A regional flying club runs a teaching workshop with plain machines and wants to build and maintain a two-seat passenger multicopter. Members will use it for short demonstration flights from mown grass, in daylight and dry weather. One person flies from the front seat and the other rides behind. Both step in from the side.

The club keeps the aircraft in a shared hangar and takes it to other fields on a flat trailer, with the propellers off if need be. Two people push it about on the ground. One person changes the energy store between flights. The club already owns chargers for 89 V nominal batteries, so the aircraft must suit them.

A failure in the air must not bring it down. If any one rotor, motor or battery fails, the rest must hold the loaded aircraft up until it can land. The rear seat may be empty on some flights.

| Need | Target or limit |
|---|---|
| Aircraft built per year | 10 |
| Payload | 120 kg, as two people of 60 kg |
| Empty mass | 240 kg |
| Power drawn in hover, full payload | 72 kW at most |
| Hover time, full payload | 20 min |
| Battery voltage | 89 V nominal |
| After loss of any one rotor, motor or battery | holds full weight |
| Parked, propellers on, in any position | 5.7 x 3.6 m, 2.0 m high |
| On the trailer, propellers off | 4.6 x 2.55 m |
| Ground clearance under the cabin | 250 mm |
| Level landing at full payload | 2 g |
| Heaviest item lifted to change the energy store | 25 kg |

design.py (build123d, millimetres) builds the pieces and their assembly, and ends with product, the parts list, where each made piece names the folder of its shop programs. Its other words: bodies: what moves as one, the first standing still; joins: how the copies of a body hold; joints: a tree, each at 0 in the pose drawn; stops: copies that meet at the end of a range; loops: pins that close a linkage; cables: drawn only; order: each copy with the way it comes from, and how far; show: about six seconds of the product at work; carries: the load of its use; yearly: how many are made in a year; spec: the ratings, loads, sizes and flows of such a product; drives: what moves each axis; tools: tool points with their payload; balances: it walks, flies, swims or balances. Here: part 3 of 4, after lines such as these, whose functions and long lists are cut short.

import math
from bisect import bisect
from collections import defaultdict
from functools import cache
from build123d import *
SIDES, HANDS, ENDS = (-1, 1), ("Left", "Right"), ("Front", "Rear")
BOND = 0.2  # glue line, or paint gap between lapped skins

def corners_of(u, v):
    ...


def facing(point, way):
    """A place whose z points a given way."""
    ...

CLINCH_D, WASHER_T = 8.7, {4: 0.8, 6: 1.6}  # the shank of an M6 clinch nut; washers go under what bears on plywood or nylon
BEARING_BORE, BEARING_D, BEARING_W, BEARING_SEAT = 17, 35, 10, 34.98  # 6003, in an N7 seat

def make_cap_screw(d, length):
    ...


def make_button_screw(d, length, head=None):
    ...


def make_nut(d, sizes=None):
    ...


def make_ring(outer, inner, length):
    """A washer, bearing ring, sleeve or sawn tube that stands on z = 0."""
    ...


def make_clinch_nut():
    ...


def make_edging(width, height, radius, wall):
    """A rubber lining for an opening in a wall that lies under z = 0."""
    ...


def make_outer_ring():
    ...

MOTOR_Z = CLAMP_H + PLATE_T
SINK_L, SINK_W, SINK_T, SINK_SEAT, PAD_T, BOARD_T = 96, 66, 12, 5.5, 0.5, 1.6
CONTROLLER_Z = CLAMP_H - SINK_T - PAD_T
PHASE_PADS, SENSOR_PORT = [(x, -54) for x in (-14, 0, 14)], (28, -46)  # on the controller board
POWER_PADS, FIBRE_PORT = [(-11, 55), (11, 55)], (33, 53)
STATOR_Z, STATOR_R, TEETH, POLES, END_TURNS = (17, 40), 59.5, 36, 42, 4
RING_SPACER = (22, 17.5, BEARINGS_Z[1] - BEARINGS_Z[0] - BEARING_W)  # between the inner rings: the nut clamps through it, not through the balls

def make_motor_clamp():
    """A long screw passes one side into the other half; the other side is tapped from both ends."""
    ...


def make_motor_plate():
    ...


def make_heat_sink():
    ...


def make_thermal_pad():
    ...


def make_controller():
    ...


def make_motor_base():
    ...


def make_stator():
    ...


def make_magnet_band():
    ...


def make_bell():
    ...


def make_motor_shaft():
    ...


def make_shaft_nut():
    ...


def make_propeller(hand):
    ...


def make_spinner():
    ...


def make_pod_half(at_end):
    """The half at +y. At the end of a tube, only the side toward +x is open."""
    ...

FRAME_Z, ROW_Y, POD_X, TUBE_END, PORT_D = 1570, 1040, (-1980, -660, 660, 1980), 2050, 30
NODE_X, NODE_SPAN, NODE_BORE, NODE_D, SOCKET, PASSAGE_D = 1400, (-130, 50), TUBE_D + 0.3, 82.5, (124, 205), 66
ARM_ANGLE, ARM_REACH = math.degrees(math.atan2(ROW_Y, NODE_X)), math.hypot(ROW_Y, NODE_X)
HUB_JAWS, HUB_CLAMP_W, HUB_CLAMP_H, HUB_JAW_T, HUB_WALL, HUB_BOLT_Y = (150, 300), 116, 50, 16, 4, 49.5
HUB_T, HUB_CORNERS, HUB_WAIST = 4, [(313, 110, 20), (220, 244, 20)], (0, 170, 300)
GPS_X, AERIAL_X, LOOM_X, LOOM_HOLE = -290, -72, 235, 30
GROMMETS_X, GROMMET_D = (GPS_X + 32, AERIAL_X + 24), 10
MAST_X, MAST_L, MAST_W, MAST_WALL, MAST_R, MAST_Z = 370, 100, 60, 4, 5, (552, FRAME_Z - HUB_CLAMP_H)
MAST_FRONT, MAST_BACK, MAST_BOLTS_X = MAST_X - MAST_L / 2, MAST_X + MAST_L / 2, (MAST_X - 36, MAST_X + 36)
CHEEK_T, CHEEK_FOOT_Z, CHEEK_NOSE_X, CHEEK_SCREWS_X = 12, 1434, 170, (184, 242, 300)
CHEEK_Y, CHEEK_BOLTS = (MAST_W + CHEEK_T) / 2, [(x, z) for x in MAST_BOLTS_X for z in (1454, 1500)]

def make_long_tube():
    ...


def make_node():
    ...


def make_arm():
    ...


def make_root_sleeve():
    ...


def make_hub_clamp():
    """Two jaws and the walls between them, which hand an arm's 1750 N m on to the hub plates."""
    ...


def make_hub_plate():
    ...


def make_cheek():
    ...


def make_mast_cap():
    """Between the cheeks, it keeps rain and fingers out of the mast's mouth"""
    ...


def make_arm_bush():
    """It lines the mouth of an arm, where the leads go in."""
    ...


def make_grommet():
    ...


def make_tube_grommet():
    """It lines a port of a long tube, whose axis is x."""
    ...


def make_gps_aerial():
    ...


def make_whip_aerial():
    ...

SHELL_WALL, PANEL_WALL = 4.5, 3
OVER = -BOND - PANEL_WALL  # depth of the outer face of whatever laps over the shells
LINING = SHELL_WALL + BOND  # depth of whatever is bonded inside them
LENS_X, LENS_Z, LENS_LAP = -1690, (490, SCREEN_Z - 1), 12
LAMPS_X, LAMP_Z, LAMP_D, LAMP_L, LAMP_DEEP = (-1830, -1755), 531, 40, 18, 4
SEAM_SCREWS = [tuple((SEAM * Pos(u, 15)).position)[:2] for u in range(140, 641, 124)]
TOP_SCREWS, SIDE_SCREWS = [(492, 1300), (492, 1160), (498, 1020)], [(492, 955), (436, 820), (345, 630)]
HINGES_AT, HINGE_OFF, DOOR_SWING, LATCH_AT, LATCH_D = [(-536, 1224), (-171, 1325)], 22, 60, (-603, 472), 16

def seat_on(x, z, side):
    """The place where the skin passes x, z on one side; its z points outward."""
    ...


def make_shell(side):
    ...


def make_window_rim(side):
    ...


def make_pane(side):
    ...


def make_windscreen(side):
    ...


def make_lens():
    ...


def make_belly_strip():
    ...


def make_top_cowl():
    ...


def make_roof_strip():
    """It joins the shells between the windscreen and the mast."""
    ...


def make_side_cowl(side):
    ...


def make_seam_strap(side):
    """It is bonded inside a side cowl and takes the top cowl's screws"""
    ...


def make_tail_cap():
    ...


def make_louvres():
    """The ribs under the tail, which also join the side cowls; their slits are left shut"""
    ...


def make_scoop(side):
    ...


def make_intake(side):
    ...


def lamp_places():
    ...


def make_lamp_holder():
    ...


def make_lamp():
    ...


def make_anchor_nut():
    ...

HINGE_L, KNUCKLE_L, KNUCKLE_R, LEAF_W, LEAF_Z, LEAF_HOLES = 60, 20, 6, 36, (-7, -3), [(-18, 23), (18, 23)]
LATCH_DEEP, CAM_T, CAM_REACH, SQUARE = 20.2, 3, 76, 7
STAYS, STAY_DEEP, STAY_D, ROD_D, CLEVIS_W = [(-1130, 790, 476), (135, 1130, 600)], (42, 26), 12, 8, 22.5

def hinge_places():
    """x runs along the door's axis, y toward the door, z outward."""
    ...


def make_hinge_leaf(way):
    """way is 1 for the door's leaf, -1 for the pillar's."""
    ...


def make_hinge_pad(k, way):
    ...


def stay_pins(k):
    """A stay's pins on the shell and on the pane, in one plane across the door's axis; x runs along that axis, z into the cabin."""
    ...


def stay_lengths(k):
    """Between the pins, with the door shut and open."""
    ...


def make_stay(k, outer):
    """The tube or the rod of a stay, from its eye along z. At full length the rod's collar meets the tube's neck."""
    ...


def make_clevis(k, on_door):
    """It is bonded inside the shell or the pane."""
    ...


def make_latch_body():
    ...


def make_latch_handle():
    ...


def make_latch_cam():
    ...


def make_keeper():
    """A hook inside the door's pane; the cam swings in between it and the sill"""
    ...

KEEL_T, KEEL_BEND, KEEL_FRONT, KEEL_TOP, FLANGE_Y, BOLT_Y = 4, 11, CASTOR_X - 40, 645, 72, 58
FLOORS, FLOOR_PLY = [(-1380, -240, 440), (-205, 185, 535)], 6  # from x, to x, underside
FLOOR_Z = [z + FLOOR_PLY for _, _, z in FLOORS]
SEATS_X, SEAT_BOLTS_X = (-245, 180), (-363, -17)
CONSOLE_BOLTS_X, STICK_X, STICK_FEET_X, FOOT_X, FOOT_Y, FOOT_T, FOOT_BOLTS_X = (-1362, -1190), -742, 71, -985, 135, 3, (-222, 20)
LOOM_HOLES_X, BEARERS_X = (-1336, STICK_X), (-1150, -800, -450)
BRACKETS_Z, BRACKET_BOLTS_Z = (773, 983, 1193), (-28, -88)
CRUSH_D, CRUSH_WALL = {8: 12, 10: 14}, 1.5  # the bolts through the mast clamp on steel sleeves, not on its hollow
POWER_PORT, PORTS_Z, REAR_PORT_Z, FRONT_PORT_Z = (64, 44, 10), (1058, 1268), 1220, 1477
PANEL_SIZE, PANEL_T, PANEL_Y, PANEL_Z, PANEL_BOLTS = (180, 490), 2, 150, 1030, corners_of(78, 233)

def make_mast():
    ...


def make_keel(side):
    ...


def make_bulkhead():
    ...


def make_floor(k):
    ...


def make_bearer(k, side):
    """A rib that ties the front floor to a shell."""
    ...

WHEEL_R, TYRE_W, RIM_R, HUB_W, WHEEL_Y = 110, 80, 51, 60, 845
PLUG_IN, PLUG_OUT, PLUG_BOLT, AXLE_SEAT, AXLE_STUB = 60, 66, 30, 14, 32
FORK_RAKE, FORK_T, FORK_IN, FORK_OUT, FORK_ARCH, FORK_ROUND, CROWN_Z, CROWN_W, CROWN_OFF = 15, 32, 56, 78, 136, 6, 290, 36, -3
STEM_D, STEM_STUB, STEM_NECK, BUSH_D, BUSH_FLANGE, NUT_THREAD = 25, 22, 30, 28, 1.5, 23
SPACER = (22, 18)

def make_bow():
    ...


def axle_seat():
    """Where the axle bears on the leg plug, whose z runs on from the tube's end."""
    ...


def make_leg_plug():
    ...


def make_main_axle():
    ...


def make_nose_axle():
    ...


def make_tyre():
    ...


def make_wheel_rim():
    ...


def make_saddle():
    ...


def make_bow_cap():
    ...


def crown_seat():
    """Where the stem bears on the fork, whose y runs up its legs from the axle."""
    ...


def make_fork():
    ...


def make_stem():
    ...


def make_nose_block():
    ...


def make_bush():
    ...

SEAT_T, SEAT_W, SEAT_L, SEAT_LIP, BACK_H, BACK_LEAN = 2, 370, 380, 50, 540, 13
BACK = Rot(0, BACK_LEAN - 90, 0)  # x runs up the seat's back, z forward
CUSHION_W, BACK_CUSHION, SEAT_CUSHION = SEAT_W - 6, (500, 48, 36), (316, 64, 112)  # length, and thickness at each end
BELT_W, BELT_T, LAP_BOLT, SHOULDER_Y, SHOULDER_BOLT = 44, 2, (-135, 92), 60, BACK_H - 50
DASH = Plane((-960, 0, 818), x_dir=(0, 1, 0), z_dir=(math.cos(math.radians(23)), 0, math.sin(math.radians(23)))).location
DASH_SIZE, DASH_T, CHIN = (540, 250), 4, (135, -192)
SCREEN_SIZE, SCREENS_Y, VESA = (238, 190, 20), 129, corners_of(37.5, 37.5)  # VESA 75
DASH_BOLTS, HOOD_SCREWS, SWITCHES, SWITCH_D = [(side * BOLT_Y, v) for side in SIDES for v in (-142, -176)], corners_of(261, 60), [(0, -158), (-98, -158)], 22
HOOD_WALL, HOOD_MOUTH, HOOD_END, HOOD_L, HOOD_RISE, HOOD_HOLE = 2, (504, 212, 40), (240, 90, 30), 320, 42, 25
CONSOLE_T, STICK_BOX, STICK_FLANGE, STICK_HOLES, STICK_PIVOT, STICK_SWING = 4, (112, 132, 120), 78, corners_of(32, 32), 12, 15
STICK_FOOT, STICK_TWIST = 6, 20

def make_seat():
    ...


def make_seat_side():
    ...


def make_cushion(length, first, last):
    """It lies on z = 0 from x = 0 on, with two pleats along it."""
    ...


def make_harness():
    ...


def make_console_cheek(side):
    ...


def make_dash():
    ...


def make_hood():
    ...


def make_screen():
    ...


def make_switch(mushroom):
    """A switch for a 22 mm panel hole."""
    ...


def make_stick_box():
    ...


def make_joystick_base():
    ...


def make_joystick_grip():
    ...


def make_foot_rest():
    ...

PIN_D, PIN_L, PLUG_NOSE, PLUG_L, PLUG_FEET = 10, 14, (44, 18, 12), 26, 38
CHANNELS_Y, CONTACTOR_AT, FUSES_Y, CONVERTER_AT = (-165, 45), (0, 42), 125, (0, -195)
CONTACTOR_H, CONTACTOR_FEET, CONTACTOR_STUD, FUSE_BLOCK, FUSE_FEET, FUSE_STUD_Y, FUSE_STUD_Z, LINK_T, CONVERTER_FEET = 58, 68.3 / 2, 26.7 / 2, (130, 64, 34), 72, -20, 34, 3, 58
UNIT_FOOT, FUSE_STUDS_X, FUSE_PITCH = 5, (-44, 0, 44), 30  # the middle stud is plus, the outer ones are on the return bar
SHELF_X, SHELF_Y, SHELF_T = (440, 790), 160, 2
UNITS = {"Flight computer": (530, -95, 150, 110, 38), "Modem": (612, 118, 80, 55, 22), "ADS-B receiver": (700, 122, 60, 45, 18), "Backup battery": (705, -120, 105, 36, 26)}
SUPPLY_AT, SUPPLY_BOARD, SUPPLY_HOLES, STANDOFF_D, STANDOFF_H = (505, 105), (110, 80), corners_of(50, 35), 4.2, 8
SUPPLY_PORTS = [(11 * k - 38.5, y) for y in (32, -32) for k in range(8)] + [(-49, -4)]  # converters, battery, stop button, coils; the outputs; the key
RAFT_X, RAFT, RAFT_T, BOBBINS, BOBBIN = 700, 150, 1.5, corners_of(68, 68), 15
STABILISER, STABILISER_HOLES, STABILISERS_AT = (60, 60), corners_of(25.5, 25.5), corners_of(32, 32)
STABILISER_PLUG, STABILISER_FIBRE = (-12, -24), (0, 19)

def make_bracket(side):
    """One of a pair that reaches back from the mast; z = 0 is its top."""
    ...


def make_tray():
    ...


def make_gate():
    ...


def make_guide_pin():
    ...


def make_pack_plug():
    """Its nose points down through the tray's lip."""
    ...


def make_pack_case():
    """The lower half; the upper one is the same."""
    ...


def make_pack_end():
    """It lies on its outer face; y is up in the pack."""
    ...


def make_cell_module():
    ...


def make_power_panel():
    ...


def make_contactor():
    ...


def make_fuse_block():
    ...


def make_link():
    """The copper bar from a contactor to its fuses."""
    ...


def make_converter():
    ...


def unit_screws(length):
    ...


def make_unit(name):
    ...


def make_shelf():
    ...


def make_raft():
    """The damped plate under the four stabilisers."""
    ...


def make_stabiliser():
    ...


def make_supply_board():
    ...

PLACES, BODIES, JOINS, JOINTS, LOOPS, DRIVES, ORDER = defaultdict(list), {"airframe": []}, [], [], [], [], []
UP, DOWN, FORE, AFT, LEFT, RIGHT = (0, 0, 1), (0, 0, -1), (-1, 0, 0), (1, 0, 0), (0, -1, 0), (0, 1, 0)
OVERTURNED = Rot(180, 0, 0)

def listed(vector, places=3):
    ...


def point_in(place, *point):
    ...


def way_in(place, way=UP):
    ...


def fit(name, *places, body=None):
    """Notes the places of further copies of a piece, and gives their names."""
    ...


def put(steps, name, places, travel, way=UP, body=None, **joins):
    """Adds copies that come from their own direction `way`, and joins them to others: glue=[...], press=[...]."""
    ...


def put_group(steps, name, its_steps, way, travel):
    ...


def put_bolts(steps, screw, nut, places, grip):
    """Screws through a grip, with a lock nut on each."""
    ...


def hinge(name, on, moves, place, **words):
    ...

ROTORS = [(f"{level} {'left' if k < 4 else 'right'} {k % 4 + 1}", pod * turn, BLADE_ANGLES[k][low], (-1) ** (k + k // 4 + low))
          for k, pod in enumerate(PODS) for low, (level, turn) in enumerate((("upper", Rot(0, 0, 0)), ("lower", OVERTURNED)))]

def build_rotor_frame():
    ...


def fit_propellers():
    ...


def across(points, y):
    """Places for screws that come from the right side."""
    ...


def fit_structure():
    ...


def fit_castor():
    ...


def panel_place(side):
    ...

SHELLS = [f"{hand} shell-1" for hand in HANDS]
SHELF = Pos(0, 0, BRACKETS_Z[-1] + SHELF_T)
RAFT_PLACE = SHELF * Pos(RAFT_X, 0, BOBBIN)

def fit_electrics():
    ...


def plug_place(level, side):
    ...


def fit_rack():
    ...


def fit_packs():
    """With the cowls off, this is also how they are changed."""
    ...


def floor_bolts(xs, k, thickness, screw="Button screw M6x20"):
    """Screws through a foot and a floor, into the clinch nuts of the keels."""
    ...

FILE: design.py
def build_console():
    steps, front = [], DASH * Pos(0, 0, DASH_T)
    put(steps, "Dash", DASH, 20)
    put(steps, "Screen", [front * Pos(side * SCREENS_Y, 0) for side in SIDES], 30)
    put(steps, "Button screw M4x10", [DASH * Pos(side * SCREENS_Y + u, v) * OVERTURNED for side in SIDES for u, v in VESA], 20)
    for name, at in zip(("Stop button", "Key switch"), SWITCHES):
        put(steps, name, front * Pos(*at), 60)
        put(steps, "Panel nut", DASH * Pos(*at) * OVERTURNED, 60)
    put(steps, "Hood", DASH * OVERTURNED, 30)
    put(steps, "Button screw M4x6", [DASH * Pos(u, v, -HOOD_WALL) * OVERTURNED for u, v in HOOD_SCREWS], 20)
    for side, hand in zip(SIDES, HANDS):
        put(steps, f"{hand} console cheek", Pos(), 80, DOWN)
    put_bolts(steps, "Button screw M6x16", "Nut M6", [front * Pos(*at) for at in DASH_BOLTS], DASH_T + CONSOLE_T)
    return steps


def fit_cockpit():
    floors = [put(ORDER, name, Pos(), 30) for name in ("Front floor", "Rear floor")]
    for side, hand in zip(SIDES, HANDS):
        for place in ("front", "middle", "rear"):
            put(ORDER, f"{hand} {place} bearer", Pos(), 40, DOWN, glue=floors[0] + [f"{hand} shell-1"])
    rests = [Pos(FOOT_X, side * FOOT_Y, FLOOR_Z[0]) for side in SIDES]
    put(ORDER, "Foot rest", rests, 30)
    bolts = [rest * Pos(x, 0, FOOT_T) for rest in rests for x in FOOT_BOLTS_X]
    put(ORDER, "Washer M6", [bolt * Pos(0, 0, -FOOT_T - FLOOR_PLY) * OVERTURNED for bolt in bolts], 15)
    put_bolts(ORDER, "Button screw M6x20", "Nut M6", bolts, FOOT_T + FLOOR_PLY + WASHER_T[6])
    put_group(ORDER, "console", build_console(), UP, 60)
    floor_bolts(CONSOLE_BOLTS_X, 0, CONSOLE_T)
    top = Pos(STICK_X, 0, FLOOR_Z[0] + STICK_BOX[2])
    put(ORDER, "Stick box", Pos(STICK_X, 0, FLOOR_Z[0]), 30)
    put(ORDER, "Washer M6", [Pos(STICK_X + x, y, FLOOR_Z[0] + STICK_FOOT) for x, y in corners_of(STICK_FEET_X, BOLT_Y)], 130)
    floor_bolts((STICK_X - STICK_FEET_X, STICK_X + STICK_FEET_X), 0, STICK_FOOT + WASHER_T[6], "Button screw M6x25")
    stick = fit("Joystick base", top) + fit("Joystick grip", top * Pos(0, 0, STICK_PIVOT), body="stick")
    ORDER.append({"put": stick, "from": list(UP), "travel": 70})
    put(ORDER, "Tapping screw 4.2x13", [top * Pos(u, v, 4) for u, v in STICK_HOLES], 25)
    JOINTS.append({"name": "stick", "type": "ball", "on": "airframe", "moves": "stick", "at": listed(point_in(top, 0, 0, STICK_PIVOT)), "axis": list(UP), "holds_by": stick,
                   "range": {"tilt": [-STICK_SWING, STICK_SWING], "lean": [-STICK_SWING, STICK_SWING], "turn": [-STICK_TWIST, STICK_TWIST]}})
    for k in (1, 0):
        steps, seat = [], Pos(SEATS_X[k], 0, FLOOR_Z[k])
        pan = put(steps, "Seat", seat, 20)
        for y in (-SEAT_W / 2, SEAT_W / 2 + SEAT_T):
            put(steps, "Seat side", seat * Pos(0, y, 0) * Rot(90, 0, 0), 20, (0, 0, -math.copysign(1, y)), weld=pan)
        put_group(ORDER, ("front seat", "rear seat")[k], steps, (-0.5, 0, 1), 60)
        floor_bolts([SEATS_X[k] + x for x in SEAT_BOLTS_X], k, SEAT_T)
        shoulders = [seat * BACK * Pos(SHOULDER_BOLT, side * SHOULDER_Y, SEAT_T) for side in SIDES]
        put(ORDER, "Button screw M6x12", shoulders, 25)
        put(ORDER, "Back cushion", seat * BACK * Pos(BACK_H - BACK_CUSHION[0] - 4, 0, SEAT_T), 130, glue=pan)
        put(ORDER, "Seat cushion", seat * Pos(SEAT_CUSHION[0] + 7 - SEAT_L, 0, SEAT_T) * Rot(0, 0, 180), 130, glue=pan)
        put(ORDER, "Harness", seat, 120, way_in(BACK, AFT))
        put(ORDER, "Nut M6", [place * Pos(0, 0, -SEAT_T - BELT_T) * OVERTURNED for place in shoulders], 10)
        lap = [seat * facing((LAP_BOLT[0], side * (SEAT_W / 2 + SEAT_T + BELT_T), LAP_BOLT[1]), (0, side, 0)) for side in SIDES]
        put_bolts(ORDER, "Button screw M6x12", "Nut M6", lap, SEAT_T + BELT_T)


def fit_shells():
    for side, hand in zip(SIDES, HANDS):
        steps = []
        shell = put(steps, f"{hand} shell", Pos(), 20, glue=["Bulkhead-1"])
        put(steps, f"{hand} intake", Pos(), 60, (0, -side, 0), glue=shell)
        put(steps, "Anchor nut", [seat_on(x, z, side) * Pos(0, 0, -SHELL_WALL - BOND / 4) * OVERTURNED for x, z in TOP_SCREWS + SIDE_SCREWS], 20, glue=shell)
        if side > 0:
            fit_latch(steps)
            fit_stays(steps, shell)
        put_group(ORDER, f"{hand.lower()} shell", steps, (0, side, 0), 420)
    steps = []
    holder = put(steps, "Lamp holder", Pos(), 20, glue=SHELLS)
    put(steps, "Lamp", lamp_places(), 30, glue=holder)
    ORDER.extend([{"group": "lamps", "steps": steps}, {"put": ["@lamps"], "path": [[120, 0, 0], [0, 0, 400]]}])
    put(ORDER, "Belly strip", Pos(), 200, DOWN, glue=SHELLS)


def fit_glazing():
    put(ORDER, "Lens", Pos(), 200, FORE, glue=SHELLS)
    left = put(ORDER, "Left windscreen", Pos(), 200, (-0.42, 0, 0.9), glue=SHELLS[:1])
    put(ORDER, "Right windscreen", Pos(), 200, (-0.42, 0, 0.9), glue=SHELLS[1:] + left)
    put(ORDER, "Roof strip", Pos(), 140, glue=SHELLS)
    steps = []
    pane = put(steps, "Left pane", Pos(), 20)
    put(steps, "Left rim", Pos(), 200, LEFT, glue=pane + SHELLS[:1])
    put_group(ORDER, "window", steps, LEFT, 200)


def fit_cowls():
    steps, cowls = [], []
    for side, hand in zip(SIDES, HANDS):
        its = []
        cowl = put(its, f"{hand} cowl", Pos(), 20)
        strap = put(its, f"{hand} seam strap", Pos(), 40, (0, -side, 0), glue=cowl)
        put(its, "Anchor nut", [seat_on(x, z, side) * Pos(0, 0, -PANEL_WALL - BOND / 4) * OVERTURNED for x, z in SEAM_SCREWS], 20, glue=strap)
        put_group(steps, f"{hand.lower()} cowl", its, (0, side, 0), 60)
        cowls += cowl
    put(steps, "Louvres", Pos(), 40, DOWN, glue=cowls)
    put(steps, "Tail cap", Pos(), 100, FORE, glue=cowls)
    put_group(ORDER, "lower cowl", steps, (1, 0, -0.03), 700)
    steps = []
    top = put(steps, "Top cowl", Pos(), 20)
    for side, hand in zip(SIDES, HANDS):
        put(steps, f"{hand} scoop", Pos(), 40, (0, side, 1), glue=top)
    put_group(ORDER, "top cowl", steps, UP, 500)
    put(ORDER, "Button screw M4x16", [seat_on(x, z, side) * Pos(0, 0, -OVER) for x, z in TOP_SCREWS + SIDE_SCREWS + SEAM_SCREWS for side in SIDES], 25)


def fit_latch(steps):
    latch = seat_on(*LATCH_AT, 1)
    lock, cam = fit("Latch body", latch) + fit("Latch handle", latch, body="latch"), latch * Pos(0, 0, -LATCH_DEEP - CAM_T)
    steps.append({"put": lock, "from": way_in(latch), "travel": 40})
    put(steps, "Latch nut", latch * Pos(0, 0, -LINING - 0.1) * OVERTURNED, 30)
    put(steps, "Latch cam", cam, 20, DOWN, body="latch")
    put(steps, "Button screw M5x10", cam * OVERTURNED, 20, body="latch")
    hinge("latch", "airframe", "latch", latch, range=[0, 90], holds_by=lock)


def pin_places(pin):
    """Those of the screw and the lock nut through a clevis."""
    return {"Button screw M6x30": pin * facing((-CLEVIS_W / 2, 0, 0), FORE), "Nut M6": pin * facing((CLEVIS_W / 2, 0, 0), AFT)}


def fit_stays(steps, shell):
    for k, end in enumerate(ENDS):
        (foot, head), (shut, full), name = stay_pins(k), stay_lengths(k), f"{end.lower()} stay"
        along, way = Plane(foot).x_dir, (head.position - foot.position).normalized()
        put(steps, f"{end} shell clevis", Pos(), 30, way_in(foot), glue=shell)
        tube = fit(f"{end} stay tube", Plane(foot.position, x_dir=along, z_dir=way).location, body=name)
        rod = fit(f"{end} stay rod", Plane(head.position, x_dir=along, z_dir=-way).location, body=name + " rod")
        steps.append({"put": tube + rod, "from": listed(along.cross(way), 6), "travel": 60})
        for part, place in pin_places(foot).items():
            put(steps, part, place, 32)
        hinge(name, "airframe", name, foot * Rot(0, 90, 0))
        JOINTS.append({"name": name + " rod", "type": "slide", "on": name, "moves": name + " rod", "at": listed(head.position), "axis": listed(way, 6), "range": [-4, round(full - shut, 2)]})
        LOOPS.append({"between": [name + " rod", "door"], "at": listed(head.position), "axis": listed(along, 6)})


def fit_door():
    steps, hinges = [], hinge_places()
    pane = put(steps, "Right pane", Pos(), 20, body="door")
    rim = put(steps, "Right rim", Pos(), 200, RIGHT, body="door", glue=pane)
    for k, (place, end) in enumerate(zip(hinges, ENDS)):
        put(steps, f"{end} door clevis", Pos(), 30, way_in(stay_pins(k)[1]), body="door", glue=pane)
        put(steps, f"{end} door pad", Pos(), 30, way_in(place), body="door", glue=rim)
        put(ORDER, f"{end} pillar pad", Pos(), 30, way_in(place), glue=SHELLS[1:])
    along = Plane(hinges[0]).x_dir
    put_group(ORDER, "door", steps, Vector(RIGHT) - along * along.Y, 250)
    for k in range(len(STAYS)):
        for part, place in pin_places(stay_pins(k)[1]).items():
            ORDER.append({"put": fit(part, place, body="door"), "path": [listed(Vector(way_in(place)) * 32), [0, -55, 0], [0, 0, round(1150 - place.position.Z)], [0, -900, 0]]})
    for place in hinges:
        leaves = fit("Pillar leaf", place) + fit("Door leaf", place, body="door")
        ORDER.append({"put": leaves, "from": way_in(place), "travel": 30})
        for way, body in ((-1, None), (1, "door")):
            put(ORDER, "Tapping screw 4.2x13", [place * Pos(x, way * y, LEAF_Z[1]) for x, y in LEAF_HOLES], 25, body=body)
    keeper = fit("Keeper", Pos(), body="door")
    JOINS.append([*keeper, *pane, "glue"])
    ORDER.append({"put": keeper, "path": [listed(Vector(way_in(seat_on(*LATCH_AT, 1))) * -30), [0, 0, 250], [0, -900, 0]]})
    hinge("door", "airframe", "door", hinges[0] * Rot(0, 90, 0), range=[0, DOOR_SWING], after={"latch": 90}, holds_by=["Rear stay tube-1", "Rear stay rod-1"])


def fit_rotor_frame():
    put_group(ORDER, "rotor frame", build_rotor_frame(), UP, 300)
    put_bolts(ORDER, "Screw M10x100", "Nut M10", across(CHEEK_BOLTS, CHEEK_Y + CHEEK_T / 2), MAST_W + 2 * CHEEK_T)
    put(ORDER, "Mast cap", Pos(), 130, glue=["Mast cheek-1", "Mast cheek-2"])


def thread(d, pitch, start, end, male=False):
    return {"male": male, "d": d, "pitch": pitch, "from": listed(start), "to": listed(end)}


def unit_threads(name):
    return [thread(4, 0.7, (u, v, 0), (u, v, 8)) for u, v in unit_screws(UNITS[name][2])]


# ---------------------------------------------------------------- Cables
CABLES, PACK_LEAD_D, LEAD_D, LEAD_PITCH, FIBRE_D, FIBRE_PITCH = [], 11, 7, 7.1, 2.2, 2.4  # 50 mm2 and 16 mm2
POLES_IN, SHEATH, FIBRE = ("black rubber", "#b3261e rubber"), "black rubber", "#d9772b plastic"
RISER_X, LOOM_Y, LOOM_Z, OVER_SHELF = MAST_BACK + 12, 58, (484, 400), BRACKETS_Z[-1] + 62


def cable(d, finish, corners, radius=0):
    """A cable along straight runs, with each corner rounded to more than three diameters."""
    points, radius = [Vector(corner) for corner in corners], max(radius, 3.1 * d)
    ways = [(b - a).normalized() for a, b in zip(points, points[1:])]
    through = [(points[0], ways[0])]
    for point, come, go in zip(points[1:], ways, ways[1:]):
        half = math.radians(come.get_angle(go)) / 2
        leg = max(radius * math.tan(half), d)
        if half > 0.5:
            arc = [(point - come * leg, come), (point + (go - come).normalized() * (leg * math.tan(half / 2)), (come + go).normalized()), (point + go * leg, go)]
        else:
            arc = [(point - come * leg, come), (point + go * leg, go)]
        through += arc
    through.append((points[-1], ways[-1]))
    CABLES.append({"d": d, "finish": finish, "through": [["airframe", listed(point, 2), listed(way)] for point, way in through]})


def hop(start, end, z):
    """From one upright socket to another, across at height z."""
    return [start, (start.X, start.Y, z), (end.X, end.Y, z), end]


def abreast(corners, a, b):
    """A lane beside a run that goes along x and z."""
    return [Vector(corner) + Vector(a, b, a) for corner in corners]


def on_panel(side, u, v, w):
    """A point of a power panel; u runs outboard."""
    return point_in(panel_place(side), side * u, v, PANEL_T + w)


def supply_port(k):
    return point_in(SHELF * Pos(*SUPPLY_AT), *SUPPLY_PORTS[k], STANDOFF_H - SHELF_T + BOARD_T)


def on_unit(name, u=0, v=0):
    x, y, _, _, high = UNITS[name]
    return point_in(SHELF, x + u, y + v, high)


def to_pod(drive, lane, z, wide, high):
    """From the hub, where it comes forward at y = lane and height z, to its place (wide, high) in an arm, and through the node into the long tube; and the way it then runs."""
    pod, angle = drive.position, math.radians(ARM_ANGLE)
    end, side = math.copysign(1, pod.X), math.copysign(1, pod.Y)
    on_arm = lambda y, level: Vector(end * y / math.tan(angle) + wide / math.sin(angle), side * y, level)
    turn = on_arm(ROW_Y + 24 * (abs(pod.X) < NODE_X), FRAME_Z + high)  # leads to an inner pod turn back along the tube's far wall
    way = math.copysign(1, pod.X - turn.X)
    return [on_arm(side * lane, z), on_arm(ROW_Y / 4, z), on_arm(ROW_Y * 3 / 4, FRAME_Z + high), turn, turn + Vector(way * 150, 0, 0)], way


def up_the_mast(start, a, b, side):
    """Fibres and aerial leads: in at the mast's back, out at its front, and up through the hub's lower plate."""
    behind, flank_y = MAST_BACK - 14, side * 20 + b / 4
    run = abreast([(behind, 0, REAR_PORT_Z), (behind, 0, 1305), (behind - 8, flank_y - b, 1345), (MAST_X - 10, flank_y - b, 1405), (MAST_X - 10, flank_y - b, FRONT_PORT_Z),
                   (MAST_FRONT + 14, 0, FRONT_PORT_Z), (LOOM_X, 0, FRONT_PORT_Z), (LOOM_X, 0, FRAME_Z - 36), (LOOM_X - 40, flank_y - b, FRAME_Z - 10)], a, b)
    return [start, (start.X, b, start.Z), *run]


def wire_rotors():
    """Each rotor has a fuse, two leads and a duplex fibre. A pack feeds one rotor on each arm, two of each hand and in opposite pairs, so that its loss tips and turns nothing."""
    face = CONTROLLER_Z - BOARD_T
    for k, (_, drive, _, _) in enumerate(ROTORS):
        arm, nth = divmod(k, 4)
        pack = nth ^ (0, 1, 3, 2)[arm]
        side, level, row = SIDES[pack // 2], pack % 2, LEAD_PITCH * (-0.5, -1.5, 0.5, 1.5)[arm]
        for pole, ((x, y), pair) in enumerate(zip(POWER_PADS, SIDES)):
            column, z = LEAD_PITCH * (4 * level + 2 * (pack // 2) + pole - 3.5), PORTS_Z[level] + side * row
            start = on_panel(side, FUSE_PITCH * side * row / LEAD_PITCH, CHANNELS_Y[level] + FUSES_Y + FUSE_BLOCK[1] / 2, 16 + 9 * pole)
            in_mast = [start, (start.X, start.Y, z), (MAST_X + column, side * 44, z), (MAST_X + column, row, z), (MAST_X + column, row, FRAME_Z + column - 10)]
            in_arm, way = to_pod(drive, row, FRAME_Z + column, LEAD_PITCH * (nth - 1.5), pair * LEAD_PITCH / 2)
            lane = 12 + way * pair * LEAD_PITCH / 2
            in_pod = [point_in(drive, *p) for p in ((-way * 120, lane, 5), (4 * pair, lane, 5), (4 * pair, -y, 5), (x, -y, face))]
            cable(LEAD_D, POLES_IN[pole], in_mast + in_arm + in_pod)
        a, b, (x, y) = FIBRE_PITCH * (nth - 1.5), FIBRE_PITCH * (arm - 1.5), FIBRE_PORT
        run = up_the_mast(Vector(472 + 10 * arm, -40, REAR_PORT_Z + a), a, b, SIDES[arm // 2])
        in_arm, way = to_pod(drive, run[-1].Y, run[-1].Z, abs(run[-1].Y), a - 9)
        cable(FIBRE_D, FIBRE, run + in_arm + [point_in(drive, *p) for p in ((-way * 120, -8, -3), (9, -8, -3), (9, -y, -3), (x, -y, 26), (x, -y, face))], 10)
        for (x, y), d in [*((pad, 5) for pad in PHASE_PADS), (SENSOR_PORT, 2)]:
            cable(d, SHEATH, [point_in(drive, x, -y, z) for z in (MOTOR_Z + STATOR_Z[0] - END_TURNS, CONTROLLER_Z)])


def wire_switchgear():
    for n, side in enumerate(SIDES):
        for level, v in enumerate(CHANNELS_Y):
            lug, bar = on_panel(side, -10, v + CONTACTOR_AT[1] - CONTACTOR_STUD - 6, CONTACTOR_H + 6), on_panel(side, FUSE_STUDS_X[0], v + FUSES_Y + FUSE_STUD_Y - 9, FUSE_STUD_Z + 5.5)
            for finish, end, u in zip(POLES_IN, (bar, lug), (-16, 14)):
                start = point_in(plug_place(level, side), side * u, 0, PLUG_L)
                cable(PACK_LEAD_D, finish, [start, (end.X, start.Y, start.Z), end])
            coil, port = on_panel(side, -29, v + CONTACTOR_AT[1], 20), supply_port(4 + 2 * n + level)
            y, z = side * (86 + 5 * level), OVER_SHELF + 5 * (2 * n + level)
            cable(4, SHEATH, [coil, (coil.X, y, coil.Z), (RISER_X, y, coil.Z), (RISER_X, y, z), (port.X, port.Y, z), port])
        v, (_, low) = CHANNELS_Y[0], CONVERTER_AT
        cable(3, POLES_IN[1], [on_panel(side, *p) for p in ((0, v + CONTACTOR_AT[1] - CONTACTOR_STUD - 9, CONTACTOR_H + 2), (0, low, CONTACTOR_H + 2), (0, low, 23))])
        cable(3, POLES_IN[0], [on_panel(side, *p) for p in ((FUSE_STUDS_X[2] + 9, v + FUSES_Y + FUSE_STUD_Y, FUSE_STUD_Z + 2), (78, v + FUSES_Y + FUSE_STUD_Y, FUSE_STUD_Z + 2), (78, low + 15, 16), (50, low + 15, 16))])
        out, port, y, z = on_panel(side, -50, low - 14, 18), supply_port(n), side * 78, OVER_SHELF + 22 + 6 * n
        cable(5, SHEATH, [out, (out.X, side * 83, out.Z), (RISER_X, y, out.Z), (RISER_X, y, z), (port.X, port.Y, z), port])

def wire_avionics():
    for k, (port, name) in enumerate(((2, "Backup battery"), (8, "Flight computer"), (9, "Modem"), (10, "ADS-B receiver"))):
        cable(4, SHEATH, hop(supply_port(port), on_unit(name), OVER_SHELF + 5 * k))
    for k, name in enumerate(("Modem", "ADS-B receiver")):
        cable(3, SHEATH, hop(on_unit("Flight computer", 30 + 10 * k, 20), on_unit(name, 0, -14), OVER_SHELF + 20))
    for k, at in enumerate(STABILISERS_AT):
        board = RAFT_PLACE * Pos(*at, STANDOFF_H + BOARD_T)
        cable(3, SHEATH, hop(supply_port(12 + k), point_in(board, *STABILISER_PLUG), OVER_SHELF - 8))
        cable(FIBRE_D, FIBRE, hop(on_unit("Flight computer", 60, 30 - 12 * k), point_in(board, *STABILISER_FIBRE), OVER_SHELF + 4), 20)
    top = FRAME_Z + HUB_CLAMP_H + HUB_T
    for k, (name, foot) in enumerate((("Flight computer", GPS_X + 14), ("Modem", AERIAL_X + 11.5), ("ADS-B receiver", AERIAL_X + 11.5))):
        side, b, hole = SIDES[k % 2], 2.6 * (k - 1), GROMMETS_X[k > 0]
        run = up_the_mast(Vector(RISER_X + 20, 30, REAR_PORT_Z + 7), 7, b, side)[2:]
        start, y = on_unit(name, -14, 12), b * (k > 0) - 1.3 * (k > 0)
        cable(2.5, SHEATH, [start, (start.X, start.Y, OVER_SHELF - 12), (RISER_X + 30, b, OVER_SHELF - 12), (RISER_X + 8, b, REAR_PORT_Z + 7), *run,
                            (LOOM_X - 70, run[-1].Y, top - 14), (hole + 30, y, top - 14), (hole, y, top - 14), (hole, y, top + 12), (foot, y, top + 12)])


def wire_cockpit():
    """The loom goes down behind the mast, under the bow, and forward between the keels."""
    back, front = LOOM_Z
    on_dash = lambda u, v, w: point_in(DASH, u, v, w)
    behind_dash = lambda v, a, b: on_dash(b, v, (LOOM_HOLES_X[0] + a - on_dash(0, v, 0).X) / way_in(DASH)[0])

    def loom(d, finish, start, k, hole, end):
        a, b = 3.6 * (k // 4 - 1), 3.6 * (k % 4 - 1.5)
        run = abreast([(RISER_X, LOOM_Y, OVER_SHELF + 42), (RISER_X, LOOM_Y, 680), (RISER_X + 4, 0, 570), (RISER_X + 4, 0, back), (-60, 0, back), (-160, 0, front), (hole, 0, front)], a, b)
        cable(d, finish, [start, (start.X, start.Y, run[0].Z), *run, *end(a, b)])

    for k, (d, finish, start) in enumerate(((3, SHEATH, supply_port(11)), (FIBRE_D, FIBRE, on_unit("Flight computer", -60, 30)))):
        for n, side in enumerate(SIDES):
            loom(d, finish, start, 2 * k + n, LOOM_HOLES_X[0],
                 lambda a, b: [behind_dash(HOOD_RISE + 4 * k, a, b), on_dash(b, HOOD_RISE + 4 * k, -240), on_dash(side * SCREENS_Y, 12 * k, -50), on_dash(side * SCREENS_Y, 12 * k, DASH_T)])
        loom(d, finish, start, 4 + k, STICK_X, lambda a, b: [(STICK_X + a, b, FLOOR_Z[0] + STICK_BOX[2] - 55)])
    for k, lamp in enumerate(lamp_places()):
        loom(3, SHEATH, supply_port(11), 8 + k, LOOM_HOLES_X[0],
             lambda a, b: [(LOOM_HOLES_X[0] + a, b, LAMP_Z), (LENS_X + 60, b, LAMP_Z), point_in(lamp, 0, 0, -LAMP_L - 22), point_in(lamp, 0, 0, -LAMP_L)])
    for k, (at, port) in enumerate(zip(SWITCHES, (3, 16))):
        loom(3.5, SHEATH, supply_port(port), 6 + k, LOOM_HOLES_X[0], lambda a, b: [behind_dash(at[1], a, b), on_dash(b, at[1], -200 - 10 * k), *[on_dash(*at, -110)] * k, on_dash(*at, DASH_T - 42)])


for stage in (fit_structure, fit_electrics, fit_rack, fit_cockpit, fit_shells, fit_castor, fit_door, fit_glazing, fit_packs, fit_cowls, fit_rotor_frame, fit_propellers,
              wire_rotors, wire_switchgear, wire_avionics, wire_cockpit):
    stage()


def rotors(turns):
    return {name: 360 * turns * hand for name, _, _, hand in ROTORS}


if __name__ == "__main__":
    copies = lambda piece, name: [place * piece for place in PLACES[name]]
    assembly = Compound(children=[
        *copies(make_motor_base(), "Motor base"),  # Motor base
        *copies(make_stator(), "Stator"),  # Stator
        *copies(make_magnet_band(), "Magnet band"),  # Magnet band
        *copies(make_bell(), "Bell"),  # Bell
        *copies(make_motor_shaft(), "Motor shaft"),  # Motor shaft
        *copies(make_ring(*RING_SPACER), "Ring spacer"),  # Ring spacer
        *copies(make_shaft_nut(), "Shaft nut"),  # Shaft nut
        *copies(make_ring(22.8, BEARING_BORE, BEARING_W), "Bearing inner ring"),  # Bearing inner ring
        *copies(make_outer_ring(), "Bearing outer ring"),  # Bearing outer ring
        *copies(make_motor_plate(), "Motor plate"),  # Motor plate
        *copies(make_heat_sink(), "Heat sink"),  # Heat sink
        *copies(make_thermal_pad(), "Thermal pad"),  # Thermal pad
        *copies(make_controller(), "Controller"),  # Controller
        *copies(make_motor_clamp(), "Motor clamp"),  # Motor clamp
        *copies(make_pod_half(False), "Pod half"),  # Pod half
        *copies(make_pod_half(True), "End pod half"),  # End pod half
        *copies(make_propeller(1), "Propeller CCW"),  # Propeller CCW
        *copies(make_propeller(-1), "Propeller CW"),  # Propeller CW
        *copies(make_spinner(), "Spinner"),  # Spinner
        *copies(make_long_tube(), "Long tube"),  # Long tube
        *copies(make_arm(), "Arm"),  # Arm
        *copies(make_node(), "Node"),  # Node
        *copies(make_root_sleeve(), "Root sleeve"),  # Root sleeve
        *copies(make_hub_clamp(), "Hub clamp"),  # Hub clamp
        *copies(make_hub_plate(), "Hub plate"),  # Hub plate
        *copies(make_cheek(), "Mast cheek"),  # Mast cheek
        *copies(make_grommet(), "Grommet"),  # Grommet
        *copies(make_tube_grommet(), "Tube grommet"),  # Tube grommet
        *copies(make_edging(2 * LOOM_HOLE, LOOM_HOLE, LOOM_HOLE / 2, HUB_T), "Hub grommet"),  # Hub grommet
        *copies(make_edging(LOOM_HOLE, LOOM_HOLE, LOOM_HOLE / 2, MAST_WALL), "Mast grommet"),  # Mast grommet
        *copies(make_edging(*POWER_PORT, MAST_WALL), "Port edging"),  # Port edging
        *copies(make_arm_bush(), "Arm bush"),  # Arm bush
        *copies(make_mast_cap(), "Mast cap"),  # Mast cap
        *copies(make_gps_aerial(), "GPS aerial"),  # GPS aerial
        *copies(make_whip_aerial(), "Whip aerial"),  # Whip aerial
        *copies(make_shell(-1), "Left shell"),  # Left shell
        *copies(make_window_rim(-1), "Left rim"),  # Left rim
        *copies(make_pane(-1), "Left pane"),  # Left pane
        *copies(make_windscreen(-1), "Left windscreen"),  # Left windscreen
        *copies(make_side_cowl(-1), "Left cowl"),  # Left cowl
        *copies(make_seam_strap(-1), "Left seam strap"),  # Left seam strap
        *copies(make_scoop(-1), "Left scoop"),  # Left scoop
        *copies(make_intake(-1), "Left intake"),  # Left intake
        *copies(make_keel(-1), "Left keel"),  # Left keel
        *copies(make_bearer(0, -1), "Left front bearer"),  # Left front bearer
        *copies(make_bearer(1, -1), "Left middle bearer"),  # Left middle bearer
        *copies(make_bearer(2, -1), "Left rear bearer"),  # Left rear bearer
        *copies(make_console_cheek(-1), "Left console cheek"),  # Left console cheek
        *copies(make_shell(1), "Right shell"),  # Right shell
        *copies(make_window_rim(1), "Right rim"),  # Right rim
        *copies(make_pane(1), "Right pane"),  # Right pane
        *copies(make_windscreen(1), "Right windscreen"),  # Right windscreen
        *copies(make_side_cowl(1), "Right cowl"),  # Right cowl
        *copies(make_seam_strap(1), "Right seam strap"),  # Right seam strap
        *copies(make_scoop(1), "Right scoop"),  # Right scoop
        *copies(make_intake(1), "Right intake"),  # Right intake
        *copies(make_keel(1), "Right keel"),  # Right keel
        *copies(make_bearer(0, 1), "Right front bearer"),  # Right front bearer
        *copies(make_bearer(1, 1), "Right middle bearer"),  # Right middle bearer
        *copies(make_bearer(2, 1), "Right rear bearer"),  # Right rear bearer
        *copies(make_console_cheek(1), "Right console cheek"),  # Right console cheek
        *copies(make_lens(), "Lens"),  # Lens
        *copies(make_belly_strip(), "Belly strip"),  # Belly strip
        *copies(make_roof_strip(), "Roof strip"),  # Roof strip
        *copies(make_top_cowl(), "Top cowl"),  # Top cowl
        *copies(make_tail_cap(), "Tail cap"),  # Tail cap
        *copies(make_louvres(), "Louvres"),  # Louvres
        *copies(make_lamp_holder(), "Lamp holder"),  # Lamp holder
        *copies(make_lamp(), "Lamp"),  # Lamp
        *copies(make_anchor_nut(), "Anchor nut"),  # Anchor nut
        *copies(make_hinge_pad(0, -1), "Front pillar pad"),  # Front pillar pad
        *copies(make_hinge_pad(0, 1), "Front door pad"),  # Front door pad
        *copies(make_clevis(0, False), "Front shell clevis"),  # Front shell clevis
        *copies(make_clevis(0, True), "Front door clevis"),  # Front door clevis
        *copies(make_stay(0, True), "Front stay tube"),  # Front stay tube
        *copies(make_stay(0, False), "Front stay rod"),  # Front stay rod
        *copies(make_floor(0), "Front floor"),  # Front floor
        *copies(make_hinge_pad(1, -1), "Rear pillar pad"),  # Rear pillar pad
        *copies(make_hinge_pad(1, 1), "Rear door pad"),  # Rear door pad
        *copies(make_clevis(1, False), "Rear shell clevis"),  # Rear shell clevis
        *copies(make_clevis(1, True), "Rear door clevis"),  # Rear door clevis
        *copies(make_stay(1, True), "Rear stay tube"),  # Rear stay tube
        *copies(make_stay(1, False), "Rear stay rod"),  # Rear stay rod
        *copies(make_floor(1), "Rear floor"),  # Rear floor
        *copies(make_hinge_leaf(-1), "Pillar leaf"),  # Pillar leaf
        *copies(make_hinge_leaf(1), "Door leaf"),  # Door leaf
        *copies(make_latch_body(), "Latch body"),  # Latch body
        *copies(make_latch_handle(), "Latch handle"),  # Latch handle
        *copies(make_nut(16, (24, 8, 8)), "Latch nut"),  # Latch nut
        *copies(make_latch_cam(), "Latch cam"),  # Latch cam
        *copies(make_keeper(), "Keeper"),  # Keeper
        *copies(make_mast(), "Mast"),  # Mast
        *copies(make_ring(CRUSH_D[8], CRUSH_D[8] - 2 * CRUSH_WALL, MAST_W), "Crush sleeve M8"),  # Crush sleeve M8
        *copies(make_ring(CRUSH_D[10], CRUSH_D[10] - 2 * CRUSH_WALL, MAST_W), "Crush sleeve M10"),  # Crush sleeve M10
        *copies(make_bulkhead(), "Bulkhead"),  # Bulkhead
        *copies(make_bow(), "Bow"),  # Bow
        *copies(make_leg_plug(), "Leg plug"),  # Leg plug
        *copies(make_main_axle(), "Main axle"),  # Main axle
        *copies(make_nose_axle(), "Nose axle"),  # Nose axle
        *copies(make_tyre(), "Tyre"),  # Tyre
        *copies(make_wheel_rim(), "Wheel rim"),  # Wheel rim
        *copies(make_ring(*SPACER, HUB_W - 2 * BEARING_W), "Wheel spacer"),  # Wheel spacer
        *copies(make_ring(*SPACER, FORK_IN - HUB_W / 2), "Fork spacer"),  # Fork spacer
        *copies(make_saddle(), "Saddle"),  # Saddle
        *copies(make_bow_cap(), "Bow cap"),  # Bow cap
        *copies(make_fork(), "Nose fork"),  # Nose fork
        *copies(make_stem(), "Castor stem"),  # Castor stem
        *copies(make_nose_block(), "Nose block"),  # Nose block
        *copies(make_bush(), "Castor bush"),  # Castor bush
        *copies(make_ring(30, 17, 3), "Washer M16"),  # Washer M16
        *copies(make_seat(), "Seat"),  # Seat
        *copies(make_seat_side(), "Seat side"),  # Seat side
        *copies(make_cushion(*SEAT_CUSHION), "Seat cushion"),  # Seat cushion
        *copies(make_cushion(*BACK_CUSHION), "Back cushion"),  # Back cushion
        *copies(make_harness(), "Harness"),  # Harness
        *copies(make_dash(), "Dash"),  # Dash
        *copies(make_hood(), "Hood"),  # Hood
        *copies(make_screen(), "Screen"),  # Screen
        *copies(make_switch(True), "Stop button"),  # Stop button
        *copies(make_switch(False), "Key switch"),  # Key switch
        *copies(make_nut(SWITCH_D, (27, 5, 5)), "Panel nut"),  # Panel nut
        *copies(make_stick_box(), "Stick box"),  # Stick box
        *copies(make_joystick_base(), "Joystick base"),  # Joystick base
        *copies(make_joystick_grip(), "Joystick grip"),  # Joystick grip
        *copies(make_foot_rest(), "Foot rest"),  # Foot rest
        *copies(make_bracket(-1), "Left bracket"),  # Left bracket
        *copies(make_bracket(1), "Right bracket"),  # Right bracket
        *copies(make_tray(), "Tray"),  # Tray
        *copies(make_pack_case(), "Pack case"),  # Pack case
        *copies(make_pack_end(), "Pack end"),  # Pack end
        *copies(make_cell_module(), "Cell module"),  # Cell module
        *copies(make_pack_plug(), "Pack plug"),  # Pack plug
        *copies(make_gate(), "Gate"),  # Gate
        *copies(make_guide_pin(), "Guide pin"),  # Guide pin
        *copies(make_clinch_nut(), "Clinch nut M6"),  # Clinch nut M6
        *copies(make_ring(5, 0, 16), "Stud M5x16"),  # Stud M5x16
        *copies(make_ring(9, 4.3, WASHER_T[4]), "Washer M4"),  # Washer M4
        *copies(make_ring(18, 6.4, WASHER_T[6]), "Washer M6"),  # Washer M6
        *copies(make_power_panel(), "Power panel"),  # Power panel
        *copies(make_contactor(), "Contactor"),  # Contactor
        *copies(make_fuse_block(), "Fuse block"),  # Fuse block
        *copies(make_link(), "Link"),  # Link
        *copies(make_converter(), "Converter"),  # Converter
        *copies(make_shelf(), "Shelf"),  # Shelf
        *copies(make_raft(), "Raft"),  # Raft
        *copies(make_unit("Flight computer"), "Flight computer"),  # Flight computer
        *copies(make_unit("Modem"), "Modem"),  # Modem
        *copies(make_unit("ADS-B receiver"), "ADS-B receiver"),  # ADS-B receiver
        *copies(make_unit("Backup battery"), "Backup battery"),  # Backup battery
        *copies(make_ring(BOBBIN, 4, BOBBIN), "Bobbin"),  # Bobbin
        *copies(make_stabiliser(), "Stabiliser"),  # Stabiliser
        *copies(make_supply_board(), "Supply board"),  # Supply board
        *copies(make_ring(STANDOFF_D, 3, STANDOFF_H), "Stand-off"),  # Stand-off
        *copies(make_button_screw(3.5, 13, (6.6, 2.9)), "Tapping screw 3.5x13"),  # Tapping screw 3.5x13
        *copies(make_button_screw(4.2, 13, (8, 3.5)), "Tapping screw 4.2x13"),  # Tapping screw 4.2x13
        *copies(make_button_screw(4, 6), "Button screw M4x6"),  # Button screw M4x6
        *copies(make_button_screw(4, 8), "Button screw M4x8"),  # Button screw M4x8
        *copies(make_button_screw(4, 10), "Button screw M4x10"),  # Button screw M4x10
        *copies(make_button_screw(4, 12), "Button screw M4x12"),  # Button screw M4x12
        *copies(make_button_screw(4, 16), "Button screw M4x16"),  # Button screw M4x16
        *copies(make_button_screw(5, 10), "Button screw M5x10"),  # Button screw M5x10
        *copies(make_button_screw(6, 10), "Button screw M6x10"),  # Button screw M6x10
        *copies(make_button_screw(6, 12), "Button screw M6x12"),  # Button screw M6x12
        *copies(make_button_screw(6, 16), "Button screw M6x16"),  # Button screw M6x16
        *copies(make_button_screw(6, 20), "Button screw M6x20"),  # Button screw M6x20
        *copies(make_button_screw(6, 25), "Button screw M6x25"),  # Button screw M6x25
        *copies(make_button_screw(6, 30), "Button screw M6x30"),  # Button screw M6x30
        *copies(make_nut(5), "Nut M5"),  # Nut M5
        *copies(make_nut(6), "Nut M6"),  # Nut M6
        *copies(make_nut(8), "Nut M8"),  # Nut M8
        *copies(make_nut(10), "Nut M10"),  # Nut M10
        *copies(make_nut(16), "Nut M16"),  # Nut M16
        *copies(make_cap_screw(3, 6), "Screw M3x6"),  # Screw M3x6
        *copies(make_cap_screw(3, 10), "Screw M3x10"),  # Screw M3x10
        *copies(make_cap_screw(6, 16), "Screw M6x16"),  # Screw M6x16
        *copies(make_cap_screw(6, 20), "Screw M6x20"),  # Screw M6x20
        *copies(make_cap_screw(6, 50), "Screw M6x50"),  # Screw M6x50
        *copies(make_cap_screw(6, 90), "Screw M6x90"),  # Screw M6x90
        *copies(make_cap_screw(8, 60), "Screw M8x60"),  # Screw M8x60
        *copies(make_cap_screw(8, 80), "Screw M8x80"),  # Screw M8x80
        *copies(make_cap_screw(8, 120), "Screw M8x120"),  # Screw M8x120
        *copies(make_cap_screw(10, 30), "Screw M10x30"),  # Screw M10x30
        *copies(make_cap_screw(10, 50), "Screw M10x50"),  # Screw M10x50
        *copies(make_cap_screw(10, 100), "Screw M10x100"),  # Screw M10x100
        *copies(make_cap_screw(10, 120), "Screw M10x120"),  # Screw M10x120
    ])

product = {
    "name": "Two-seat multicopter",
    "yearly": 10,
    "balances": True,
    "pieces": {
        "Motor base": {"folder": "motor_base", "material": "aluminium 6061-T6", "finish": "black anodised aluminium"},
        "Stator": {"bought": "frameless outrunner motor 132 x 31, 100 V 9 kW, 50 rpm/V, with thermistor", "material": "steel", "finish": "copper", "grams": 950},
        "Magnet band": {"bought": "frameless outrunner motor 132 x 31, 100 V 9 kW, 50 rpm/V, with thermistor", "material": "steel", "finish": "blackened steel", "grams": 420},
        "Bell": {"folder": "bell", "material": "aluminium 7075-T6", "finish": "black anodised aluminium"},
        "Motor shaft": {"folder": "motor_shaft", "material": "stainless steel 420", "finish": "stainless steel"},
        "Ring spacer": {"folder": "ring_spacer", "material": "aluminium 7075-T6", "finish": "aluminium"},
        "Shaft nut": {"bought": "self-locking shaft nut KM3 M17x1", "material": "steel", "finish": "steel", "grams": 13, "threads": [thread(17, 1, (0, 0, 0), (0, 0, 5))]},
        "Bearing inner ring": {"bought": "BEARING 6003"},
        "Bearing outer ring": {"bought": "BEARING 6003"},
        "Motor plate": {"folder": "motor_plate", "material": "aluminium 6061-T6", "finish": "aluminium"},
        "Heat sink": {"folder": "heat_sink", "material": "aluminium 6061-T6", "finish": "aluminium"},
        "Thermal pad": {"bought": "insulating thermal pad 96 x 66 x 0.5, 5 W/mK", "material": "silicone", "finish": "grey rubber", "grams": 9},
        "Controller": {"folder": "controller", "material": "FR4", "finish": "green"},
        "Motor clamp": {"folder": "motor_clamp", "material": "aluminium 6061-T6", "finish": "aluminium"},
        "Pod half": {"folder": "pod_half", "material": "PA12", "finish": "#24262c paint"},
        "End pod half": {"folder": "end_pod_half", "material": "PA12", "finish": "#24262c paint"},
        "Propeller CCW": {"bought": "moulded carbon propeller 1150 mm with foam core, anticlockwise, 450 N at 3600 rpm, bored to drawing", "material": "carbon fibre", "finish": "#17181b plastic", "grams": 400},
        "Propeller CW": {"bought": "moulded carbon propeller 1150 mm with foam core, clockwise, 450 N at 3600 rpm, bored to drawing", "material": "carbon fibre", "finish": "#17181b plastic", "grams": 400},
        "Spinner": {"folder": "spinner", "material": "aluminium 6061-T6", "finish": "black anodised aluminium"},
        "Long tube": {"bought": "roll-wrapped carbon tube 76 x 2 x 4100, ported", "material": "carbon fibre", "finish": "#1d1f24 plastic", "grams": 2920},
        "Arm": {"bought": "roll-wrapped carbon tube 76 x 2 x 1500", "material": "carbon fibre", "finish": "#1d1f24 plastic", "grams": 1080},
        "Node": {"folder": "node", "material": "aluminium A356", "finish": "aluminium"},
        "Root sleeve": {"folder": "root_sleeve", "material": "aluminium 6061-T6", "finish": "aluminium"},
        "Hub clamp": {"folder": "hub_clamp", "material": "aluminium 6061-T6", "finish": "aluminium"},
        "Hub plate": {"folder": "hub_plate", "material": "aluminium 7075-T6", "finish": "black anodised aluminium"},
        "Mast cheek": {"folder": "mast_cheek", "material": "aluminium 7075-T6", "finish": "aluminium"},
        "Grommet": {"bought": "open grommet 10 x 6 for a 4 mm panel", "material": "rubber", "finish": "black rubber", "grams": 1},
        "Tube grommet": {"bought": "open grommet 30 x 27 for a 2 mm wall", "material": "rubber EPDM", "finish": "black rubber", "grams": 2},
        "Hub grommet": {"bought": "oval grommet 60 x 30 for a 4 mm panel", "material": "rubber EPDM", "finish": "black rubber", "grams": 3},
        "Mast grommet": {"bought": "open grommet 30 x 27 for a 4 mm panel", "material": "rubber EPDM", "finish": "black rubber", "grams": 2},
        "Port edging": {"bought": "edge trim for a 4 mm panel, cut to 200", "material": "rubber EPDM", "finish": "black rubber", "grams": 4},
        "Arm bush": {"bought": "open tube bush for a 72 mm bore", "material": "rubber EPDM", "finish": "black rubber", "grams": 6},
        "Mast cap": {"folder": "mast_cap", "material": "PA12", "finish": "black plastic"},
        "GPS aerial": {"bought": "active GPS aerial 3.3 V on a stalk", "material": "ABS", "finish": "white plastic", "grams": 90, "threads": [thread(6, 1, (0, 0, 0), (0, 0, 14))]},
        "Whip aerial": {"bought": "4G and ADS-B whip aerial", "material": "ABS", "finish": "black plastic", "grams": 50, "threads": [thread(6, 1, (0, 0, 0), (0, 0, 14))]},
        "Left shell": {"folder": "left_shell", "material": "ABS", "finish": "#a30f24 paint"},
        "Left rim": {"folder": "left_rim", "material": "ABS", "finish": "#17181b paint"},
        "Left pane": {"folder": "left_pane", "material": "acrylic", "finish": "#7fb8a0 clear"},
        "Left windscreen": {"folder": "left_windscreen", "material": "acrylic", "finish": "#4f8a78 clear"},
        "Left cowl": {"folder": "left_cowl", "material": "ABS", "finish": "#a30f24 paint"},
        "Left seam strap": {"folder": "left_seam_strap", "material": "ABS", "finish": "black plastic"},
        "Left scoop": {"folder": "left_scoop", "material": "PA12", "finish": "#a30f24 paint"},
        "Left intake": {"folder": "left_intake", "material": "PA12", "finish": "#4a0a12 paint"},
        "Left keel": {"folder": "left_keel", "material": "aluminium 6061-T6", "finish": "aluminium"},
        "Left front bearer": {"folder": "left_front_bearer", "material": "PA12", "finish": "black plastic"},
        "Left middle bearer": {"folder": "left_middle_bearer", "material": "PA12", "finish": "black plastic"},
        "Left rear bearer": {"folder": "left_rear_bearer", "material": "PA12", "finish": "black plastic"},
        "Left console cheek": {"folder": "left_console_cheek", "material": "aluminium 6061-T6", "finish": "#17181b paint"},
        "Right shell": {"folder": "right_shell", "material": "ABS", "finish": "#a30f24 paint"},
        "Right rim": {"folder": "right_rim", "material": "ABS", "finish": "#17181b paint"},
        "Right pane": {"folder": "right_pane", "material": "acrylic", "finish": "#7fb8a0 clear"},
        "Right windscreen": {"folder": "right_windscreen", "material": "acrylic", "finish": "#4f8a78 clear"},
        "Right cowl": {"folder": "right_cowl", "material": "ABS", "finish": "#a30f24 paint"},
        "Right seam strap": {"folder": "right_seam_strap", "material": "ABS", "finish": "black plastic"},
        "Right scoop": {"folder": "right_scoop", "material": "PA12", "finish": "#a30f24 paint"},
        "Right intake": {"folder": "right_intake", "material": "PA12", "finish": "#4a0a12 paint"},
        "Right keel": {"folder": "right_keel", "material": "aluminium 6061-T6", "finish": "aluminium"},
        "Right front bearer": {"folder": "right_front_bearer", "material": "PA12", "finish": "black plastic"},
        "Right middle bearer": {"folder": "right_middle_bearer", "material": "PA12", "finish": "black plastic"},
        "Right rear bearer": {"folder": "right_rear_bearer", "material": "PA12", "finish": "black plastic"},
        "Right console cheek": {"folder": "right_console_cheek", "material": "aluminium 6061-T6", "finish": "#17181b paint"},
        "Lens": {"folder": "lens", "material": "acrylic", "finish": "clear"},
        "Belly strip": {"folder": "belly_strip", "material": "ABS", "finish": "#a30f24 paint"},
        "Roof strip": {"folder": "roof_strip", "material": "ABS", "finish": "#a30f24 paint"},
        "Top cowl": {"folder": "top_cowl", "material": "ABS", "finish": "#a30f24 paint"},
        "Tail cap": {"folder": "tail_cap", "material": "PA12", "finish": "#17181b paint"},
        "Louvres": {"folder": "louvres", "material": "PA12", "finish": "#a30f24 paint"},
        "Lamp holder": {"folder": "lamp_holder", "material": "PA12", "finish": "#17181b paint"},
        "Lamp": {"bought": "LED lamp 40 mm, 12 V 3 W", "material": "aluminium", "finish": "white plastic", "grams": 35},
        "Anchor nut": {"bought": "bonded anchor nut M4", "material": "stainless steel 304", "finish": "stainless steel", "grams": 3, "threads": [thread(4, 0.7, (0, 0, 0), (0, 0, 7))]},
        "Front pillar pad": {"folder": "front_pillar_pad", "material": "PA12", "finish": "#a30f24 paint"},
        "Front door pad": {"folder": "front_door_pad", "material": "PA12", "finish": "#17181b paint"},
        "Front shell clevis": {"folder": "front_shell_clevis", "material": "PA12", "finish": "black plastic"},
        "Front door clevis": {"folder": "front_door_clevis", "material": "PA12", "finish": "black plastic"},
        "Front stay tube": {"bought": "telescopic ratchet stay 480 long, 400 N, freed by lifting", "material": "aluminium", "finish": "black anodised aluminium", "grams": 55},
        "Front stay rod": {"bought": "telescopic ratchet stay 480 long, 400 N, freed by lifting", "material": "aluminium", "finish": "black anodised aluminium", "grams": 35},
        "Front floor": {"folder": "front_floor", "material": "plywood", "finish": "#17181b paint"},
        "Rear pillar pad": {"folder": "rear_pillar_pad", "material": "PA12", "finish": "#a30f24 paint"},
        "Rear door pad": {"folder": "rear_door_pad", "material": "PA12", "finish": "#17181b paint"},
        "Rear shell clevis": {"folder": "rear_shell_clevis", "material": "PA12", "finish": "black plastic"},
        "Rear door clevis": {"folder": "rear_door_clevis", "material": "PA12", "finish": "black plastic"},
        "Rear stay tube": {"bought": "telescopic ratchet stay 790 long, 400 N, freed by lifting", "material": "aluminium", "finish": "black anodised aluminium", "grams": 85},
        "Rear stay rod": {"bought": "telescopic ratchet stay 790 long, 400 N, freed by lifting", "material": "aluminium", "finish": "black anodised aluminium", "grams": 45},
        "Rear floor": {"folder": "rear_floor", "material": "plywood", "finish": "#17181b paint"},
        "Pillar leaf": {"bought": "butt hinge 60 x 72", "material": "stainless steel 304", "finish": "stainless steel", "grams": 90},
        "Door leaf": {"bought": "butt hinge 60 x 72", "material": "stainless steel 304", "finish": "stainless steel", "grams": 70},
        "Latch body": {"bought": "quarter-turn latch with detent, M16", "material": "zinc", "finish": "chrome", "grams": 28, "threads": [thread(16, 1.5, (0, 0, 0), (0, 0, -20), True)]},
        "Latch handle": {"bought": "quarter-turn latch with detent, M16", "material": "zinc", "finish": "chrome", "grams": 50, "threads": [thread(5, 0.8, (0, 0, -23.1), (0, 0, -11.2))]},
        "Latch nut": {"bought": "ISO4035 M16x1.5"},
        "Latch cam": {"folder": "latch_cam", "material": "aluminium 5052-H32", "finish": "aluminium"},
        "Keeper": {"folder": "keeper", "material": "PA12", "finish": "black plastic"},
        "Mast": {"folder": "mast", "material": "aluminium 6061-T6", "finish": "black anodised aluminium"},
        "Crush sleeve M8": {"folder": "crush_sleeve_m8", "material": "stainless steel 304", "finish": "stainless steel"},
        "Crush sleeve M10": {"folder": "crush_sleeve_m10", "material": "stainless steel 304", "finish": "stainless steel"},
        "Bulkhead": {"folder": "bulkhead", "material": "plywood", "finish": "#24262c paint"},
        "Bow": {"folder": "bow", "material": "alloy steel 42CrMo4", "finish": "#17181b paint"},
        "Leg plug": {"folder": "leg_plug", "material": "aluminium 7075-T6", "finish": "black anodised aluminium", "threads": [thread(20, 2.5, axle_seat().position, point_in(axle_seat(), 0, 0, -AXLE_STUB - 2))]},
        "Main axle": {"folder": "main_axle", "material": "alloy steel 42CrMo4", "finish": "blackened steel", "threads": [thread(20, 2.5, (0, 0, -5), (0, 0, -AXLE_STUB), True)]},
        "Nose axle": {"folder": "nose_axle", "material": "alloy steel 42CrMo4", "finish": "blackened steel"},
        "Tyre": {"bought": "wheel 220 x 80 on a 4 inch rim, for 6003 bearings", "material": "rubber", "finish": "#2c2e33 rubber", "grams": 800},
        "Wheel rim": {"bought": "wheel 220 x 80 on a 4 inch rim, for 6003 bearings", "material": "aluminium", "finish": "#17181b paint", "grams": 400},
        "Wheel spacer": {"folder": "wheel_spacer", "material": "aluminium 6061-T6", "finish": "aluminium"},
        "Fork spacer": {"folder": "fork_spacer", "material": "aluminium 6061-T6", "finish": "aluminium"},
        "Saddle": {"folder": "saddle", "material": "aluminium 7075-T6", "finish": "aluminium"},
        "Bow cap": {"folder": "bow_cap", "material": "aluminium 7075-T6", "finish": "aluminium"},
        "Nose fork": {"folder": "nose_fork", "material": "aluminium 7075-T6", "finish": "black anodised aluminium", "threads": [thread(16, 2, crown_seat().position, point_in(crown_seat(), 0, 0, -STEM_STUB - 3))]},
        "Castor stem": {"folder": "castor_stem", "material": "alloy steel 42CrMo4", "finish": "blackened steel", "threads": [thread(16, 2, (0, 0, -4), (0, 0, -STEM_STUB), True)]},
        "Nose block": {"folder": "nose_block", "material": "aluminium 6061-T6", "finish": "aluminium"},
        "Castor bush": {"bought": "flanged plain bush 25 x 28 x 16.5", "material": "acetal (POM)", "finish": "black plastic", "grams": 3},
        "Washer M16": {"bought": "ISO7089 M16"},
        "Seat": {"folder": "seat", "material": "aluminium 5052-H32", "finish": "#17181b paint"},
        "Seat side": {"folder": "seat_side", "material": "aluminium 5052-H32", "finish": "#7c151a paint"},
        "Seat cushion": {"folder": "seat_cushion", "material": "foam", "finish": "#b01c22 foam"},
        "Back cushion": {"folder": "back_cushion", "material": "foam", "finish": "#b01c22 foam"},
        "Harness": {"bought": "four-point harness, 44 mm webbing", "material": "fabric", "finish": "black fabric", "grams": 550},
        "Dash": {"folder": "dash", "material": "aluminium 6061-T6", "finish": "#c8281e paint"},
        "Hood": {"folder": "hood", "material": "ABS", "finish": "#1b1d22 plastic"},
        "Screen": {"bought": "touch screen 10.4 inch, 12 V 10 W, fibre link, VESA 75", "material": "glass", "finish": "#2d3f4a plastic", "grams": 620, "threads": [thread(4, 0.7, (u, v, 0), (u, v, 8)) for u, v in VESA]},
        "Stop button": {"bought": "guarded stop button 22 mm, 24 V 10 A", "material": "PA6", "finish": "red plastic", "grams": 45, "threads": [thread(22, 1.5, (0, 0, 0), (0, 0, -16), True)]},
